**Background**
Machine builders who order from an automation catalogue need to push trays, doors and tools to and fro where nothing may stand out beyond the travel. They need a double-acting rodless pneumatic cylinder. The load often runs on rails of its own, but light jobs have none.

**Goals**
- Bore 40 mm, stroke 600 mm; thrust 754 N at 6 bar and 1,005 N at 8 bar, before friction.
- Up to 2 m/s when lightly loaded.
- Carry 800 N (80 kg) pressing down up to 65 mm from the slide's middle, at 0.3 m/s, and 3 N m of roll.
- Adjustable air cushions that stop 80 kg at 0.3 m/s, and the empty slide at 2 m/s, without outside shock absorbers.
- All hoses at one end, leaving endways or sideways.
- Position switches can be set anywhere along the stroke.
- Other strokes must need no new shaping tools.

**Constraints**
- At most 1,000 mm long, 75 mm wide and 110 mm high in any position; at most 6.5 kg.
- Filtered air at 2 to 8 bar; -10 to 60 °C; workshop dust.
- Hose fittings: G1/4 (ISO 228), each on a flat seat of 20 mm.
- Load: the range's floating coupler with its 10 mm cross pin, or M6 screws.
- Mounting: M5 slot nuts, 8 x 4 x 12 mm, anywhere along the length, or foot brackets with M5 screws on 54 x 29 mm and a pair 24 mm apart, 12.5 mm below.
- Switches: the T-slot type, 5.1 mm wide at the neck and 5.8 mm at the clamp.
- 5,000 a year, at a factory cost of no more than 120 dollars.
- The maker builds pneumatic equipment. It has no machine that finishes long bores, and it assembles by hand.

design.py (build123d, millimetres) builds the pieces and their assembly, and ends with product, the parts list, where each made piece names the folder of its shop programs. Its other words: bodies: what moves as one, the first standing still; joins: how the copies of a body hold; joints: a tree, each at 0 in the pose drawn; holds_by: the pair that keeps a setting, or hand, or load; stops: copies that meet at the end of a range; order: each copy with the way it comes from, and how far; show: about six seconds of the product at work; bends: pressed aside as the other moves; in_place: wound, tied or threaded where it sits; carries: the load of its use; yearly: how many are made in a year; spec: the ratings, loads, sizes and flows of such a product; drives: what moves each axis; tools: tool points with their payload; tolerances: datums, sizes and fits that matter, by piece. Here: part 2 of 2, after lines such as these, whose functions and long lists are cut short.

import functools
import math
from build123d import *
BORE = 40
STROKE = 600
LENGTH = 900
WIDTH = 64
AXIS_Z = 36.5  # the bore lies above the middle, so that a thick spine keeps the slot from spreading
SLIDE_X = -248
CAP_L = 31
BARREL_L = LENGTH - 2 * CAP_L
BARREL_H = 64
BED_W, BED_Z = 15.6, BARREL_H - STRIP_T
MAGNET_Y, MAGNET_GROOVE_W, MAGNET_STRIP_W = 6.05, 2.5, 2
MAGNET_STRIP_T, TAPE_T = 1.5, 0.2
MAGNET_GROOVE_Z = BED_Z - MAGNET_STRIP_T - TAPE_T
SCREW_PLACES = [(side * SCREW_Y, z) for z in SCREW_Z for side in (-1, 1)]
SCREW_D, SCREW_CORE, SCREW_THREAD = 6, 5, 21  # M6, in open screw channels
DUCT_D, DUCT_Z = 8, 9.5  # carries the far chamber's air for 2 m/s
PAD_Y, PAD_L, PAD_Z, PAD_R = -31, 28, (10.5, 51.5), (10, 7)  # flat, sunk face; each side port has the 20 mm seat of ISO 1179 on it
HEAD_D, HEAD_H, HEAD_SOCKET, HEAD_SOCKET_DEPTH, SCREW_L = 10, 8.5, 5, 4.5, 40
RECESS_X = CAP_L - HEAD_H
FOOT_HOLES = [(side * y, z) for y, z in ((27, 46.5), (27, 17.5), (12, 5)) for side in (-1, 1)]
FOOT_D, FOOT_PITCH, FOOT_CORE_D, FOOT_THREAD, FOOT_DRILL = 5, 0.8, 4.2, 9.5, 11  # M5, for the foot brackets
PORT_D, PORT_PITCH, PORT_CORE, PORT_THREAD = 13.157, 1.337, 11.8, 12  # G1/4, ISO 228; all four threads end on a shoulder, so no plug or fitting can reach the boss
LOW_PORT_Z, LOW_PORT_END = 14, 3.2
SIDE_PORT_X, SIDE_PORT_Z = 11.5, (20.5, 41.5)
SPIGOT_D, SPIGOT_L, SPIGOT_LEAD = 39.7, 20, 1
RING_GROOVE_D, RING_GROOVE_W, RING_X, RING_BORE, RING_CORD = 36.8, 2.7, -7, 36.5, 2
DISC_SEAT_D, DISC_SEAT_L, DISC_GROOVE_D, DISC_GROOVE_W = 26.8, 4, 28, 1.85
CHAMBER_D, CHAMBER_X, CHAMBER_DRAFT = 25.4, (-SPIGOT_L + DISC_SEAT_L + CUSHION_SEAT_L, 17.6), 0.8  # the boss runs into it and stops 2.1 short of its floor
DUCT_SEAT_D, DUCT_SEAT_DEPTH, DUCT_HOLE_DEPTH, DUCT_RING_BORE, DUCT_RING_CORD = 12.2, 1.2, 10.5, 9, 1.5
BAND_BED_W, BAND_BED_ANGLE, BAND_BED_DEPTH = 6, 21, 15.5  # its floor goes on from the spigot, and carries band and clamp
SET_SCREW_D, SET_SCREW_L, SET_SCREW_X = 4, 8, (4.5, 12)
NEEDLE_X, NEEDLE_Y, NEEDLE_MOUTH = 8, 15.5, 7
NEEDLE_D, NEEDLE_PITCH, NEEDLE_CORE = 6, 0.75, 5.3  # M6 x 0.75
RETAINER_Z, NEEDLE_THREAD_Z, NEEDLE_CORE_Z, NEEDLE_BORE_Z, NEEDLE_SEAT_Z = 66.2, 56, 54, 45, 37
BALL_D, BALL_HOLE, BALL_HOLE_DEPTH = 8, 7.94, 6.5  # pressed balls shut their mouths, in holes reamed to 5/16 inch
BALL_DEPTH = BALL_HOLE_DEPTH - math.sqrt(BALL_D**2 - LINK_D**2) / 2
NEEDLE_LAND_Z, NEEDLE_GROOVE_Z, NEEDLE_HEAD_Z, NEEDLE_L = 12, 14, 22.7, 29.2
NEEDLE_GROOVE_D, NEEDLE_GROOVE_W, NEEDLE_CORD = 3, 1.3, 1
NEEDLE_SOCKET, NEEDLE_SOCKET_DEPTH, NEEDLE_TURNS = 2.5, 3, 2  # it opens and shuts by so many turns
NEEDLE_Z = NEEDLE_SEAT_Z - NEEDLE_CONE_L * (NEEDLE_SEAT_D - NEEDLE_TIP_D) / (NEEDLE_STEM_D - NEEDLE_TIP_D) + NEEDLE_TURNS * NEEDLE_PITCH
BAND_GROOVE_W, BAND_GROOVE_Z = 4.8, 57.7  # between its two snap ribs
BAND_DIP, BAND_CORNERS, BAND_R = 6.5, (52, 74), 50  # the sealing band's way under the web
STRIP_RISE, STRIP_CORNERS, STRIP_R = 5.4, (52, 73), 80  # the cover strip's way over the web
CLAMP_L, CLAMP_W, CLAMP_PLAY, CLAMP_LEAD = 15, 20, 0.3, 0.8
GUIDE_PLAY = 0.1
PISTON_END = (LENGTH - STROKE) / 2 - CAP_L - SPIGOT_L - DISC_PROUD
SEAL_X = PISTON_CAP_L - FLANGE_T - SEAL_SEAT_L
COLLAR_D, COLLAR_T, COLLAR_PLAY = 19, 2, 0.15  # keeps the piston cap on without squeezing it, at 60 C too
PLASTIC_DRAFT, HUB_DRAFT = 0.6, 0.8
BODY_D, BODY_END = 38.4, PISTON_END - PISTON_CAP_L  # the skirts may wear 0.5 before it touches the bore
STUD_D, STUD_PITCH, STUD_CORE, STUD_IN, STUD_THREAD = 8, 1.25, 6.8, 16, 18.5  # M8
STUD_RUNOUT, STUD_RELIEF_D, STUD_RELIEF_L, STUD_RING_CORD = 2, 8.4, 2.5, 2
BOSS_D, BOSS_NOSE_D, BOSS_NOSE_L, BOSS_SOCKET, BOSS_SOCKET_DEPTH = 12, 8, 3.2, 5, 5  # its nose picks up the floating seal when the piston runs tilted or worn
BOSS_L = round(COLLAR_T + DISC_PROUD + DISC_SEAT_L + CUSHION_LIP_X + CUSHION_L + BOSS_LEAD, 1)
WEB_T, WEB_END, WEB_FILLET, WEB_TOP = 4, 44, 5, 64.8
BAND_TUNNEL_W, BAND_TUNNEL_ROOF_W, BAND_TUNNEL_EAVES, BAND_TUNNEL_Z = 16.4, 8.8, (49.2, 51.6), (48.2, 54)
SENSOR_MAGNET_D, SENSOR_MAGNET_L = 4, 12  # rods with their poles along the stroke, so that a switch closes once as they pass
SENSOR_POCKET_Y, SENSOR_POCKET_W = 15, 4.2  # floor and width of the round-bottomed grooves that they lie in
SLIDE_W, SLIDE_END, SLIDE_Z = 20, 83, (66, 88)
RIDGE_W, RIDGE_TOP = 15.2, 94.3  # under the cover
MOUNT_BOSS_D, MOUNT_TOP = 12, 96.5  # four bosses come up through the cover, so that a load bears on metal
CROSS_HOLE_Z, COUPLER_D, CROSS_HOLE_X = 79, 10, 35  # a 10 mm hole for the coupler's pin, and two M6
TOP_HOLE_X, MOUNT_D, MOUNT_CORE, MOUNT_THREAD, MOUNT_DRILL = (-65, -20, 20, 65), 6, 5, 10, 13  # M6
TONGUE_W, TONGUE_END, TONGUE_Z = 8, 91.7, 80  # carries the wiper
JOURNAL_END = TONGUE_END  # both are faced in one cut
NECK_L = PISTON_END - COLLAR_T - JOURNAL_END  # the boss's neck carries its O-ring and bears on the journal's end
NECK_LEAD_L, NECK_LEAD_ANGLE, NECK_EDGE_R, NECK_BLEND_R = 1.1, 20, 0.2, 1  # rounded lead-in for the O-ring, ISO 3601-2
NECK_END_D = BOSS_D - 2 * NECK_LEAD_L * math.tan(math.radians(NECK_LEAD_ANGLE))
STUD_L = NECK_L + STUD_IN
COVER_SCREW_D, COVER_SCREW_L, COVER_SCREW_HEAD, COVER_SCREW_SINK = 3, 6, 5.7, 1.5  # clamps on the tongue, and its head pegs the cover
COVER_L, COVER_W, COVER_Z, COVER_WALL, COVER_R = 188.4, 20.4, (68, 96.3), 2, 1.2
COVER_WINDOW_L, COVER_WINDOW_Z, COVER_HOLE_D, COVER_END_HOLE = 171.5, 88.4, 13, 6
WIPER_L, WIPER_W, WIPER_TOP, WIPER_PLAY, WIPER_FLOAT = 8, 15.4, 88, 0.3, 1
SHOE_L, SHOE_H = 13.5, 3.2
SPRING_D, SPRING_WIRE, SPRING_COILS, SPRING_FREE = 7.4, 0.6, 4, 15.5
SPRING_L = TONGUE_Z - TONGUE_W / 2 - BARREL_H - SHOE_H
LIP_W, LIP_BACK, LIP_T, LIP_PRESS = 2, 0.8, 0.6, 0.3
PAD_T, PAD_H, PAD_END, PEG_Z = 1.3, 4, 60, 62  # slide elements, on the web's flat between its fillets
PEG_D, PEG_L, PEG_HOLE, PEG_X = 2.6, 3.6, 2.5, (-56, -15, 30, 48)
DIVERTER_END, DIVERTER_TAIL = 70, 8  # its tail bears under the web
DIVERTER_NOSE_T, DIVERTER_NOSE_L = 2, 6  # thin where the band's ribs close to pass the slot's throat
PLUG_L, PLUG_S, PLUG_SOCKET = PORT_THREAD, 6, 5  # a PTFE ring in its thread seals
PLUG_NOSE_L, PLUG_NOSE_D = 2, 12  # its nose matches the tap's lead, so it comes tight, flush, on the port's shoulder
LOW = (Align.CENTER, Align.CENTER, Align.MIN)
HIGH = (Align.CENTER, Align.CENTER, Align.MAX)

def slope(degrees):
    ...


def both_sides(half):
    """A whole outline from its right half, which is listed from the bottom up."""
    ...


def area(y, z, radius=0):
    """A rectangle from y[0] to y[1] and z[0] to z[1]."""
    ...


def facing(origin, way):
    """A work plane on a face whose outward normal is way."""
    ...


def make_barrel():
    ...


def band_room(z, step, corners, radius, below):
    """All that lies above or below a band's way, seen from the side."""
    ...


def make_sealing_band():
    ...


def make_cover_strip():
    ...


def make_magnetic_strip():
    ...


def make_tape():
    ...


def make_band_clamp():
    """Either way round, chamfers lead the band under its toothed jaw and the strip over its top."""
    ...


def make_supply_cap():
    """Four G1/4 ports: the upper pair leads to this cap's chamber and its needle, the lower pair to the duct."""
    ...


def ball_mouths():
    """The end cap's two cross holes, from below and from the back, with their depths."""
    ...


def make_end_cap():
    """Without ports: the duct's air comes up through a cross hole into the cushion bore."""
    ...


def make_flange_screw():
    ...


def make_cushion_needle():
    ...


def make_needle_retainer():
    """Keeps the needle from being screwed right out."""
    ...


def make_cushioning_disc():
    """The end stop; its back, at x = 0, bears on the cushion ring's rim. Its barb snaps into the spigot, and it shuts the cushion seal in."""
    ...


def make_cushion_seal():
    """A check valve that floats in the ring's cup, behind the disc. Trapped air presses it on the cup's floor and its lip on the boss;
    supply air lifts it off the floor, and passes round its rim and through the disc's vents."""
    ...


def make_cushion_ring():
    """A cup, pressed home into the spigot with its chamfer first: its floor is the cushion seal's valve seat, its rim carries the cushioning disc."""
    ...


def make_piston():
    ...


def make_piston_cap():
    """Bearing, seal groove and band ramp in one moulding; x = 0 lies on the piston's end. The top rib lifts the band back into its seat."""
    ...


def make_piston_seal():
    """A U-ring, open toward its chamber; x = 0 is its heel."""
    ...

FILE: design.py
def boss_outline():
    """The boss's half section, as radius and z."""
    r, stud, collar, end, lead = BOSS_D / 2, STUD_D / 2, COLLAR_D / 2, (NECK_END_D / 2, -NECK_L), (BOSS_D / 2, NECK_LEAD_L - NECK_L)
    with BuildSketch() as outline:
        Polygon((0, -STUD_L), (stud - 0.8, -STUD_L), (stud, 0.8 - STUD_L), (stud, -NECK_L), end, lead, (r, 0), (collar, 0), (collar, COLLAR_T), (r, COLLAR_T),
                (r, BOSS_L - BOSS_NOSE_L), (BOSS_NOSE_D / 2, BOSS_L), (0, BOSS_L), align=None)
        for corner, radius in ((end, NECK_EDGE_R), (lead, NECK_BLEND_R)):
            fillet(outline.vertices().sort_by_distance(corner)[0], radius)
    return outline.sketch


def make_cushion_boss():
    """Shuts the main exhaust for the last 30 mm. Its neck is screwed down on the journal, metal on metal, and its collar keeps the piston cap on; z = 0 is the collar's underside."""
    with BuildPart() as boss:
        revolve(Plane.XZ * boss_outline(), axis=Axis.Z)
        with BuildSketch(Plane.XY.offset(BOSS_L)):
            RegularPolygon(BOSS_SOCKET / 2, 6, major_radius=False)
        extrude(amount=-BOSS_SOCKET_DEPTH, mode=Mode.SUBTRACT)
    return boss.part


def make_band_diverter():
    """A wedge ahead of the web: it runs between the sealing band's ribs, presses it down out of its seat, and lifts the cover strip."""
    over = band_room(BED_Z - GUIDE_PLAY, STRIP_RISE, STRIP_CORNERS, STRIP_R, below=False)
    under = band_room(BAND_GROOVE_Z + 4 * GUIDE_PLAY, -BAND_DIP, BAND_CORNERS, BAND_R, below=True)
    with BuildPart() as diverter:
        with BuildSketch(Plane.XZ) as wedge:
            add(area((WEB_END, DIVERTER_END), (AXIS_Z, RIDGE_TOP)))
            add(area((WEB_END - DIVERTER_TAIL, WEB_END), (AXIS_Z, BAND_TUNNEL_Z[1] - GUIDE_PLAY)))
            add(over, mode=Mode.SUBTRACT)
            add(under, mode=Mode.SUBTRACT)
            fillet(wedge.vertices().group_by(Axis.X)[-1], 2)
            with Locations(*[(abs(x), PEG_Z) for x in PEG_X if abs(x) > WEB_END]):
                Circle(PEG_HOLE / 2, mode=Mode.SUBTRACT)
        extrude(amount=WEB_T / 2, both=True)
        with BuildSketch():
            flank = [(PAD_END, WEB_T / 2), (DIVERTER_END - DIVERTER_NOSE_L, DIVERTER_NOSE_T / 2), (DIVERTER_END + 1, DIVERTER_NOSE_T / 2), (DIVERTER_END + 1, WEB_T / 2)]
            Polygon(*flank, align=None)
            mirror(about=Plane.XZ)
        extrude(amount=RIDGE_TOP, mode=Mode.SUBTRACT)
    return diverter.part


def make_slide_element():
    """Runs on the slot's wall and carries the roll; its pegs hold it on the web and hold the diverters."""
    with BuildPart() as pad:
        with BuildSketch(Plane.XZ):
            RectangleRounded(2 * PAD_END, PAD_H, 1.5)
        extrude(amount=PAD_T)
        chamfer(pad.edges().group_by(Axis.Y)[0], 0.4)
        with Locations(*[facing((x, 0, 0), (0, 1, 0)) for x in PEG_X]):
            Cylinder(PEG_D / 2, PEG_L, align=LOW)
        chamfer(pad.edges().group_by(Axis.Y)[-1], 0.3)
    return pad.part


def lip_section():
    """Bonded under the slide's wall, its slanted blade springs on the barrel's top; the origin is its upper outer edge."""
    drop = SLIDE_Z[0] - BARREL_H + LIP_PRESS
    with BuildSketch() as section:
        Polygon((-LIP_W, 0), (-LIP_W, -LIP_BACK), (-LIP_T, -drop), (0, LIP_T / 2 - drop), (1.4 * LIP_T - LIP_W, -LIP_BACK), (0, -LIP_BACK), (0, 0), align=None)
    return section.sketch


def make_sealing_lip():
    with BuildPart() as lip:
        extrude(Plane.YZ * lip_section(), amount=SLIDE_END, both=True)
    return lip.part


def cover_block(inset):
    """The cover's drafted outer shape, or the room inside it."""
    with BuildPart() as block:
        with BuildSketch(Plane.XY.offset(COVER_Z[0])):
            RectangleRounded(COVER_L - 2 * inset, COVER_W - 2 * inset, 0.5 if inset else COVER_R + 0.4)
        extrude(amount=(RIDGE_TOP if inset else COVER_Z[1]) - COVER_Z[0], taper=PLASTIC_DRAFT)
        if not inset:
            fillet(block.edges().group_by(Axis.Z)[-1], COVER_R - 0.4)
    return block.part


def make_slide_cover():
    outside, room = cover_block(0), cover_block(COVER_WALL)
    lean = (COVER_WINDOW_Z - COVER_Z[0]) * slope(PLASTIC_DRAFT)
    with BuildPart() as cover:
        add(outside)
        add(room, mode=Mode.SUBTRACT)
        with BuildSketch(Plane.XZ):
            Polygon(*both_sides([(COVER_WINDOW_L / 2 + lean, COVER_Z[0]), (COVER_WINDOW_L / 2, COVER_WINDOW_Z)]), align=None)
        extrude(amount=COVER_W, both=True, mode=Mode.SUBTRACT)
        with Locations(*[(x, 0, RIDGE_TOP) for x in TOP_HOLE_X]):
            Cone(COVER_HOLE_D / 2, COVER_HOLE_D / 2 + 0.2, COVER_Z[1] - RIDGE_TOP, align=LOW, mode=Mode.SUBTRACT)
        with BuildSketch(Plane.YZ):
            with Locations((0, TONGUE_Z)):
                Circle(COVER_END_HOLE / 2)
        extrude(amount=COVER_L, both=True, mode=Mode.SUBTRACT)
    return cover.part


def make_wiper():
    """A frame that floats on the slide's tongue; its spring presses the shoe, and with it the cover strip, down on the barrel."""
    height = WIPER_TOP - BARREL_H
    gap, lintel = TONGUE_W / 2 + WIPER_PLAY / 2, TONGUE_Z + TONGUE_W / 2 + WIPER_FLOAT - BARREL_H
    with BuildPart() as wiper:
        with BuildSketch(Plane.YZ):
            add(area((-WIPER_W / 2, WIPER_W / 2), (0, height), 0.6))
        extrude(amount=SHOE_L, taper=PLASTIC_DRAFT)
        with BuildSketch(Plane.XZ):
            Polygon((WIPER_L, SHOE_H), (SHOE_L - 1.5, SHOE_H - 0.1), (SHOE_L, SHOE_H / 2), (SHOE_L, height), (WIPER_L, height), align=None)
        extrude(amount=WIPER_W, both=True, mode=Mode.SUBTRACT)
        with BuildSketch(Plane.YZ):
            add(area((-gap, gap), (SHOE_H, lintel)))
        extrude(amount=WIPER_L, taper=-PLASTIC_DRAFT, mode=Mode.SUBTRACT)
    return wiper.part


def make_wiper_spring():
    with BuildPart() as spring:
        with BuildSketch():
            Circle(SPRING_D / 2)
            Circle(SPRING_D / 2 - SPRING_WIRE, mode=Mode.SUBTRACT)
        extrude(amount=SPRING_L)
    return spring.part


# ================================================================ standard parts
def make_port_plug():
    with BuildPart() as plug:
        Cylinder(PORT_D / 2, PLUG_L - PLUG_NOSE_L, align=HIGH)
        chamfer(plug.edges().group_by(Axis.Z)[-1], 0.6 * PORT_PITCH)
        with Locations((0, 0, -PLUG_L)):
            Cone(PLUG_NOSE_D / 2, PORT_D / 2, PLUG_NOSE_L, align=LOW)
        with BuildSketch():
            RegularPolygon(PLUG_S / 2, 6, major_radius=False)
        extrude(amount=-PLUG_SOCKET, mode=Mode.SUBTRACT)
    return plug.part


def make_set_screw():
    with BuildPart() as screw:
        Cylinder(SET_SCREW_D / 2, SET_SCREW_L, align=HIGH)
        chamfer(screw.edges().group_by(Axis.Z)[0], 0.45)
        with BuildSketch():
            RegularPolygon(1, 6, major_radius=False)
        extrude(amount=-3, mode=Mode.SUBTRACT)
    return screw.part


def make_cover_screw():
    with BuildPart() as screw:
        Cylinder(5.5 / 2, COVER_SCREW_D, align=LOW)
        Cylinder(COVER_SCREW_D / 2, COVER_SCREW_L, align=HIGH)
        chamfer(screw.edges().group_by(Axis.Z)[0] + screw.edges().group_by(Axis.Z)[-1], 0.3)
        with BuildSketch(Plane.XY.offset(COVER_SCREW_D)):
            RegularPolygon(2.5 / 2, 6, major_radius=False)
        extrude(amount=-1.6, mode=Mode.SUBTRACT)
    return screw.part


def make_o_ring(bore, cord):
    with BuildPart() as ring:
        Torus((bore + cord) / 2, cord / 2)
    return ring.part


def make_sensor_magnet():
    with BuildPart() as magnet:
        Cylinder(SENSOR_MAGNET_D / 2, SENSOR_MAGNET_L, align=LOW)
        chamfer(magnet.edges().filter_by(GeomType.CIRCLE), 0.15)
    return magnet.part


def make_sealing_ball():
    with BuildPart() as ball:
        Sphere(BALL_D / 2)
    return ball.part


# ================================================================ places
HALF_TURN, ALONG_X, TO_FRONT = Rot(0, 0, 180), Rot(0, 90, 0), Rot(90, 0, 0)
CAPS = [Pos(BARREL_L / 2, 0, 0), HALF_TURN * Pos(BARREL_L / 2, 0, 0)]  # supply cap, end cap
SLIDE = Pos(SLIDE_X, 0, 0)
ENDS = [SLIDE, SLIDE * HALF_TURN]
DISC_X = -SPIGOT_L + DISC_SEAT_L
WIPER_X = SLIDE_END + WIPER_PLAY

if __name__ == "__main__":
    screw, plug, set_screw, cover_screw = make_flange_screw(), make_port_plug(), make_set_screw(), make_cover_screw()
    needle, retainer, disc, cushion_seal = make_cushion_needle(), make_needle_retainer(), make_cushioning_disc(), make_cushion_seal()
    spigot_ring, duct_ring = make_o_ring(RING_BORE, RING_CORD), make_o_ring(DUCT_RING_BORE, DUCT_RING_CORD)
    stud_ring, needle_ring = make_o_ring(BOSS_D, STUD_RING_CORD), make_o_ring(NEEDLE_GROOVE_D, NEEDLE_CORD)
    tape, magnetic_strip, clamp = make_tape(), make_magnetic_strip(), make_band_clamp()
    piston_cap, piston_seal, boss, ball = make_piston_cap(), make_piston_seal(), make_cushion_boss(), make_sealing_ball()
    diverter, slide_element, lip, magnet = make_band_diverter(), make_slide_element(), make_sealing_lip(), make_sensor_magnet()
    wiper, spring, cushion_ring = make_wiper(), make_wiper_spring(), make_cushion_ring()
    assembly = Compound(children=[
        Location() * make_barrel(),  # Barrel-1
        CAPS[0] * make_supply_cap(),  # Supply cap-1
        CAPS[1] * make_end_cap(),  # End cap-1
        *[cap * Pos(RECESS_X, y, z) * ALONG_X * screw for cap in CAPS for y, z in SCREW_PLACES],  # Flange screw
        *[CAPS[0] * Pos(SIDE_PORT_X, PAD_Y, z) * TO_FRONT * plug for z in SIDE_PORT_Z],  # Port plug
        *[CAPS[1] * mouth.location * Pos(0, 0, -BALL_DEPTH) * ball for mouth, _ in ball_mouths()],  # Sealing ball
        *[cap * Pos(NEEDLE_X, NEEDLE_Y, NEEDLE_Z) * needle for cap in CAPS],  # Cushion needle
        *[cap * Pos(NEEDLE_X, NEEDLE_Y, NEEDLE_Z + NEEDLE_GROOVE_Z + NEEDLE_GROOVE_W / 2) * needle_ring for cap in CAPS],  # Needle O-ring
        *[cap * Pos(NEEDLE_X, NEEDLE_Y, RETAINER_Z) * retainer for cap in CAPS],  # Needle retainer
        *[cap * Pos(DISC_X, 0, AXIS_Z) * disc for cap in CAPS],  # Cushioning disc
        *[cap * Pos(DISC_X, 0, AXIS_Z) * cushion_seal for cap in CAPS],  # Cushion seal
        *[cap * Pos(CHAMBER_X[0], 0, AXIS_Z) * HALF_TURN * ALONG_X * cushion_ring for cap in CAPS],  # Cushion ring
        *[cap * Pos(RING_X, 0, AXIS_Z) * ALONG_X * spigot_ring for cap in CAPS],  # Spigot O-ring
        *[cap * Pos(DUCT_SEAT_DEPTH / 2, 0, DUCT_Z) * ALONG_X * duct_ring for cap in CAPS],  # Duct O-ring
        *[Pos(0, side * MAGNET_Y, MAGNET_GROOVE_Z) * tape for side in (-1, 1)],  # Adhesive tape
        *[Pos(0, side * MAGNET_Y, MAGNET_GROOVE_Z + TAPE_T) * magnetic_strip for side in (-1, 1)],  # Magnetic strip
        SLIDE * make_sealing_band(),  # Sealing band-1
        SLIDE * make_cover_strip(),  # Cover strip-1
        *[cap * Pos(BAND_BED_DEPTH - CLAMP_L / 2, 0, 0) * clamp for cap in CAPS],  # Band clamp
        *[cap * Pos(x, 0, z + SET_SCREW_L) * set_screw for cap in CAPS for x, z in zip(SET_SCREW_X, (BARREL_H, BED_Z))],  # Set screw
        SLIDE * make_piston(),  # Piston-1
        *[end * Pos(BODY_END, 0, AXIS_Z) * piston_cap for end in ENDS],  # Piston cap
        *[end * Pos(BODY_END + SEAL_X + 0.2, 0, AXIS_Z) * piston_seal for end in ENDS],  # Piston seal
        *[end * Pos(JOURNAL_END + STUD_RING_CORD / 2 + 0.3, 0, AXIS_Z) * ALONG_X * stud_ring for end in ENDS],  # Stud O-ring
        *[end * Pos(PISTON_END - COLLAR_T, 0, AXIS_Z) * ALONG_X * boss for end in ENDS],  # Cushion boss
        *[end * diverter for end in ENDS],  # Band diverter
        *[end * Pos(0, -WEB_T / 2, PEG_Z) * slide_element for end in ENDS],  # Slide element
        *[end * Pos(-SENSOR_MAGNET_L / 2, -SENSOR_POCKET_Y - SENSOR_MAGNET_D / 2, AXIS_Z) * ALONG_X * magnet for end in ENDS],  # Sensing magnet
        *[end * Pos(0, SLIDE_W / 2, SLIDE_Z[0]) * lip for end in ENDS],  # Sealing lip
        *[end * Pos(WIPER_X, 0, BARREL_H) * wiper for end in ENDS],  # Wiper
        *[end * Pos(WIPER_X + WIPER_L / 2, 0, BARREL_H + SHOE_H) * spring for end in ENDS],  # Wiper spring
        SLIDE * make_slide_cover(),  # Slide cover-1
        *[end * Pos(TONGUE_END - COVER_SCREW_SINK, 0, TONGUE_Z) * ALONG_X * cover_screw for end in ENDS],  # Cover screw
    ])


# ================================================================ the product
def copies(name, count=2):
    return [f"{name}-{k + 1}" for k in range(count)]


def spot(place, x, y, z):
    return [round(v, 3) for v in (place * Pos(x, y, z)).position]


def thread(male, d, pitch, start, end):
    return {"male": male, "d": d, "pitch": pitch, "from": list(start), "to": list(end)}


def made(folder, material, finish, **more):
    return {"folder": folder, "material": material, "finish": finish, **more}


def put(names, way, travel):
    return {"put": names, "from": list(way), "travel": travel}


CAP_NAMES = ["Supply cap-1", "End cap-1"]
PORT_THREADS = [
    *[thread(False, PORT_D, PORT_PITCH, (CAP_L, 0, z), (CAP_L - PORT_THREAD, 0, z)) for z in (LOW_PORT_Z, AXIS_Z)],
    *[thread(False, PORT_D, PORT_PITCH, (SIDE_PORT_X, PAD_Y, z), (SIDE_PORT_X, PAD_Y + PORT_THREAD, z)) for z in SIDE_PORT_Z],
]
FOOT_THREADS = [thread(False, FOOT_D, FOOT_PITCH, (CAP_L, y, z), (CAP_L - FOOT_THREAD, y, z)) for y, z in FOOT_HOLES]
NEEDLE_THREAD = thread(False, NEEDLE_D, NEEDLE_PITCH, (NEEDLE_X, NEEDLE_Y, RETAINER_Z), (NEEDLE_X, NEEDLE_Y, NEEDLE_THREAD_Z))
PAIRED = ["Piston cap", "Piston seal", "Stud O-ring", "Cushion boss", "Band diverter", "Slide element", "Sensing magnet", "Sealing lip", "Wiper", "Wiper spring", "Cover screw"]
UP, DOWN = (0, 0, 1), (0, 0, -1)


def from_both_ends(*pieces):
    return [put([f"{name}-{k}"], (out, 0, 0), travel) for k, out in ((1, 1), (2, -1)) for name, travel in pieces]


def cap_steps(k, out):
    inward = (-out, 0, 0)
    plugs = [put(copies("Port plug"), (0, -1, 0), 20)] if k == 1 else [put(["Sealing ball-1"], DOWN, 15), put(["Sealing ball-2"], (0, 1, 0), 15)]
    return [
        {"group": f"needle {k}", "steps": [{"put": [f"Cushion needle-{k}"]}, put([f"Needle O-ring-{k}"], DOWN, 20)]},
        {"group": f"cap {k}", "steps": [
            {"put": [CAP_NAMES[k - 1]]}, *plugs, put([f"@needle {k}"], UP, 45), put([f"Needle retainer-{k}"], UP, 12),
            put([f"Cushion ring-{k}"], inward, 15), put([f"Cushion seal-{k}"], inward, 15), put([f"Cushioning disc-{k}"], inward, 12),
            put([f"Band clamp-{k}"], inward, 40), put([f"Spigot O-ring-{k}"], inward, 22), put([f"Duct O-ring-{k}"], inward, 28)]},
        put([f"@cap {k}"], (out, 0, 0), 50),
        put(copies("Flange screw", 8)[4 * k - 4:4 * k], (out, 0, 0), 55),
        put(copies("Set screw", 4)[2 * k - 2:2 * k], UP, 15),
    ]


# Supply: filtered air, 2 to 8 bar, from an outside 5/2 or 5/3 valve whose dump valve is the emergency stop. The cylinder has no electrics.
# Upper port: cushion bore, near chamber. Lower port: duct, the end cap's link hole, its cushion bore, far chamber.
# Last 30 mm: the boss shuts the cushion bore, and the air leaves by bypass and needle. Back out: air lifts the cushion seal and passes the disc's vents.
# The room between the piston seals, where the band is out of its seat, is open to the outside on purpose.
product = {
    "name": "Rodless pneumatic cylinder 40 x 600",
    "yearly": 5000,
    "pieces": {
        "Barrel": made("barrel", "aluminium 6063-T6", "anodised aluminium",
                       threads=[thread(False, SCREW_D, 1, (end * BARREL_L / 2, y, z), (end * (BARREL_L / 2 - SCREW_THREAD), y, z)) for end in (-1, 1) for y, z in SCREW_PLACES]),
        "Supply cap": made("supply_cap", "aluminium A380", "#a9b3ba paint", threads=[*PORT_THREADS, *FOOT_THREADS, NEEDLE_THREAD]),
        "End cap": made("end_cap", "aluminium A380", "#a9b3ba paint", threads=[*FOOT_THREADS, NEEDLE_THREAD]),
        "Flange screw": made("flange_screw", "bolt steel 23MnB4", "zinc steel", threads=[thread(True, SCREW_D, 1, (0, 0, -SCREW_L), (0, 0, -SCREW_L + SCREW_THREAD))]),
        "Cushion needle": made("cushion_needle", "brass C360", "brass", threads=[thread(True, NEEDLE_D, NEEDLE_PITCH, (0, 0, NEEDLE_HEAD_Z), (0, 0, NEEDLE_L))]),
        "Needle retainer": made("needle_retainer", "free-cutting steel 11SMnPb30", "blackened steel"),
        "Cushioning disc": made("cushioning_disc", "TPU", "#d8c890 plastic"),
        "Cushion seal": made("cushion_seal", "TPU", "black plastic"),
        "Cushion ring": made("cushion_ring", "aluminium 6061-T6", "aluminium"),
        "Sealing band": made("sealing_band", "TPU", "#22307a plastic", flexible=True, set=True),  # 55 Shore D
        "Cover strip": made("cover_strip", "stainless spring steel 301", "stainless steel", flexible=True, set=True),  # rolled full hard, which makes it magnetic
        "Band clamp": made("band_clamp", "aluminium 6063-T6", "aluminium"),
        "Piston": made("piston", "aluminium 6061-T6", "anodised aluminium",
                       threads=[thread(False, STUD_D, STUD_PITCH, (end * (JOURNAL_END - STUD_RELIEF_L), 0, AXIS_Z), (end * (JOURNAL_END - STUD_THREAD), 0, AXIS_Z)) for end in (-1, 1)]),
        "Piston cap": made("piston_cap", "acetal (POM)", "#ece6d6 plastic"),
        "Piston seal": made("piston_seal", "TPU", "#22307a plastic"),
        "Cushion boss": made("cushion_boss", "aluminium 6061-T4", "aluminium", threads=[thread(True, STUD_D, STUD_PITCH, (0, 0, -STUD_L), (0, 0, -NECK_L - STUD_RUNOUT))]),
        "Band diverter": made("band_diverter", "acetal (POM)", "#ece6d6 plastic"),
        "Slide element": made("slide_element", "acetal (POM)", "#ece6d6 plastic"),
        "Sealing lip": made("sealing_lip", "rubber NBR", "black rubber"),
        "Wiper": made("wiper", "acetal (POM)", "black plastic"),
        "Wiper spring": made("wiper_spring", "stainless steel 304", "stainless steel"),
        "Slide cover": made("slide_cover", "PA6-GF30", "#858070 plastic"),
        "Port plug": {"bought": "headless screw plug G1/4 x 12 with a cone nose and a PTFE sealing ring in its thread, reusable, nickel-plated brass, hexagon socket 6", "material": "brass C360", "finish": "nickel", "grams": 12,
                      "threads": [thread(True, PORT_D, PORT_PITCH, (0, 0, 0), (0, 0, PLUG_NOSE_L - PLUG_L))]},
        "Sealing ball": {"bought": f"BALL {BALL_D}"},
        "Set screw": {"bought": f"ISO4026 M{SET_SCREW_D}x{SET_SCREW_L}", "finish": "zinc steel"},
        "Cover screw": {"bought": f"ISO4762 M{COVER_SCREW_D}x{COVER_SCREW_L}", "finish": "blackened steel"},
        "Spigot O-ring": {"bought": f"ORING {RING_BORE}x{RING_CORD}", "material": "rubber NBR"},
        "Duct O-ring": {"bought": f"ORING {DUCT_RING_BORE}x{DUCT_RING_CORD}", "material": "rubber NBR"},
        "Stud O-ring": {"bought": f"ORING {BOSS_D}x{STUD_RING_CORD}", "material": "rubber NBR"},
        "Needle O-ring": {"bought": f"ORING {NEEDLE_GROOVE_D}x{NEEDLE_CORD}", "material": "rubber NBR"},
        "Sensing magnet": {"bought": f"MAGNET {SENSOR_MAGNET_D}x{SENSOR_MAGNET_L}"},  # neodymium, magnetised along its axis
        "Magnetic strip": {"bought": "rubber-bonded ferrite magnet strip 2 x 1.5, off the roll", "material": "rubber", "finish": "black rubber", "grams": 9},
        "Adhesive tape": {"bought": "double-sided acrylic tape 2 x 0.2, off the roll", "material": "PET", "finish": "white plastic", "grams": 0.4},
    },
    # The barrel's profile is ordered as cylinder tube: its bore is calibrated while the slot is still bridged, and gauged after slitting and anodising.
    "tolerances": {"Barrel": {"general": "ISO 2768-mK", "features": [{"at": [0, 0, AXIS_Z], "d": BORE, "size": "H12", "ra": 0.8}]}},
    "bodies": {
        "barrel": ["Barrel-1"],
        "slide": ["Piston-1", "Slide cover-1", *[copy for name in PAIRED for copy in copies(name)]],
        **{f"needle {k}": [f"Cushion needle-{k}", f"Needle O-ring-{k}"] for k in (1, 2)},
    },

    # The slide elements' pegs need to grip only until the piston unit is in; then the slot's walls shut them in.
    "joins": [
        ["Sealing band-1", "Barrel-1", "snap"],
        *[join for k, cap in enumerate(CAP_NAMES, 1) for join in (
            [f"Sealing ball-{k}", "End cap-1", "press"], [f"Needle retainer-{k}", cap, "press"],
            [f"Cushion ring-{k}", cap, "press"], [f"Cushioning disc-{k}", cap, "snap"],
            [f"Adhesive tape-{k}", "Barrel-1", "glue"], [f"Magnetic strip-{k}", f"Adhesive tape-{k}", "glue"], ["Cover strip-1", f"Magnetic strip-{k}", "magnet"],
            [f"Sensing magnet-{k}", "Piston-1", "glue"], [f"Sealing lip-{k}", "Piston-1", "glue"], [f"Slide element-{k}", "Piston-1", "press"],
            [f"Slide element-{k}", "Band diverter-1", "press"], [f"Slide element-{k}", "Band diverter-2", "press"])],
    ],
    "joints": [
        {"name": "stroke", "type": "slide", "on": "barrel", "moves": "slide", "at": [SLIDE_X, 0, AXIS_Z], "axis": [1, 0, 0], "range": [-STROKE / 2 - SLIDE_X, STROKE / 2 - SLIDE_X]},
        *[{"name": f"cushion {k}", "type": "screw", "on": "barrel", "moves": f"needle {k}", "at": spot(cap, NEEDLE_X, NEEDLE_Y, RETAINER_Z), "axis": [0, 0, 1], "pitch": NEEDLE_PITCH,
           "range": [-360 * NEEDLE_TURNS, 360 * NEEDLE_TURNS], "holds_by": [f"Needle O-ring-{k}", CAP_NAMES[k - 1]]} for k, cap in enumerate(CAPS, 1)],
    ],
    "stops": [
        {"joint": "stroke", "at": STROKE / 2 - SLIDE_X, "between": ["Piston cap-1", "Cushioning disc-1"]},
        {"joint": "stroke", "at": -STROKE / 2 - SLIDE_X, "between": ["Piston cap-2", "Cushioning disc-2"]},
        *[{"joint": f"cushion {k}", "at": way * 360 * NEEDLE_TURNS, "between": [f"Cushion needle-{k}", stop]}
          for k, cap in enumerate(CAP_NAMES, 1) for way, stop in ((-1, cap), (1, f"Needle retainer-{k}"))],
    ],
    "bends": [*[["Sealing band-1", copy] for copy in ("Piston-1", *copies("Band diverter"), *copies("Piston cap"), *copies("Piston seal"))],
              *[["Cover strip-1", copy] for copy in ("Piston-1", *copies("Band diverter"), *copies("Wiper"))]],
    # Top speed and full payload don't go together. The cushions take 6 J, at a peak of 13 bar with the exhaust throttled:
    # 80 kg at 0.35 m/s, 11 kg at 1 m/s, 2 kg at 2 m/s. More than that is stopped by outside shock absorbers.
    "drives": [{"joint": "stroke", "by": ["Barrel-1", "Piston-1"], "rated": 754, "peak": 1005, "speed": 2000, "brake": False}],  # at 6 and 8 bar
    "tools": [{"on": "Piston-1", "at": [SLIDE_X, 0, MOUNT_TOP], "payload_kg": 80}],  # lying on a level slide; upright it lifts 60 kg at 6 bar, and drops it when vented
    "carries": [{"on": ["Piston-1"], "newtons": 800}],
    # Bore, slot, band, seals and the piston caps' grooves are greased.
    # Flange screws (6 N m), bosses (3 N m), set screws (0.5 N m, the outer one first) and cover screws get medium threadlocker.
    "order": [
        {"put": ["Barrel-1"]}, put(copies("Adhesive tape"), UP, 10), put(copies("Magnetic strip"), UP, 10),
        *[{"group": f"boss {k}", "steps": [{"put": [f"Cushion boss-{k}"]}, put([f"Stud O-ring-{k}"], (-out, 0, 0), 25)]} for k, out in ((1, 1), (2, -1))],
        {"group": "piston unit", "steps": [
            {"put": ["Piston-1"]}, put(["Sensing magnet-1"], (0, -1, 0), 12), put(["Sensing magnet-2"], (0, 1, 0), 12),
            *from_both_ends(("Band diverter", 70)),
            put(["Slide element-1"], (0, -1, 0), 25), put(["Slide element-2"], (0, 1, 0), 25),
            {"put": ["Sealing lip-1"], "path": [[0, 0, -1], [0, 20, 0]]}, {"put": ["Sealing lip-2"], "path": [[0, 0, -1], [0, -20, 0]]},
            *from_both_ends(("Piston cap", 40), ("Piston seal", 15)), put(["@boss 1"], (1, 0, 0), 30), put(["@boss 2"], (-1, 0, 0), 30),
            {"put": ["Sealing band-1"], "in_place": "threaded"}]},
        put(["@piston unit"], (-1, 0, 0), LENGTH),
        {"put": ["Cover strip-1"], "in_place": "threaded"},
        *from_both_ends(("Wiper", 20), ("Wiper spring", 20)), put(["Slide cover-1"], UP, 35), *from_both_ends(("Cover screw", 15)),
        *cap_steps(1, 1), *cap_steps(2, -1),
    ],
    "show": [
        {"move": {"stroke": STROKE / 2 - SLIDE_X}, "seconds": 1.5}, {"move": {"stroke": -STROKE / 2 - SLIDE_X}, "seconds": 1.5},
        {"move": {"stroke": STROKE / 2 - SLIDE_X}, "seconds": 1.5}, {"move": {"stroke": 0}, "seconds": 1.5},
    ],
    "spec": {
        "size": [LENGTH, WIDTH, MOUNT_TOP], "grams": 5906, "mates": [["Supply cap-1", "G1/4"]],
        "loads": [{"in": "Barrel-1", "bar": 8}, {"on": "Piston-1", "newtons": 800, "way": [0, 0, -1], "at": [SLIDE_X + TOP_HOLE_X[-1], 0, MOUNT_TOP]},
                  {"on": "Piston-1", "newtons": 1005, "way": [1, 0, 0], "at": [SLIDE_X, 0, CROSS_HOLE_Z]}],
        "flows": [{"of": "air", "bar": 8, "in": spot(CAPS[0], CAP_L - 3, 0, z), "out": spot(SLIDE, side * (PISTON_END + 10), 0, AXIS_Z - 13), "bore": 5}
                  for z, side in ((AXIS_Z, 1), (LOW_PORT_Z, -1))],
    },
}
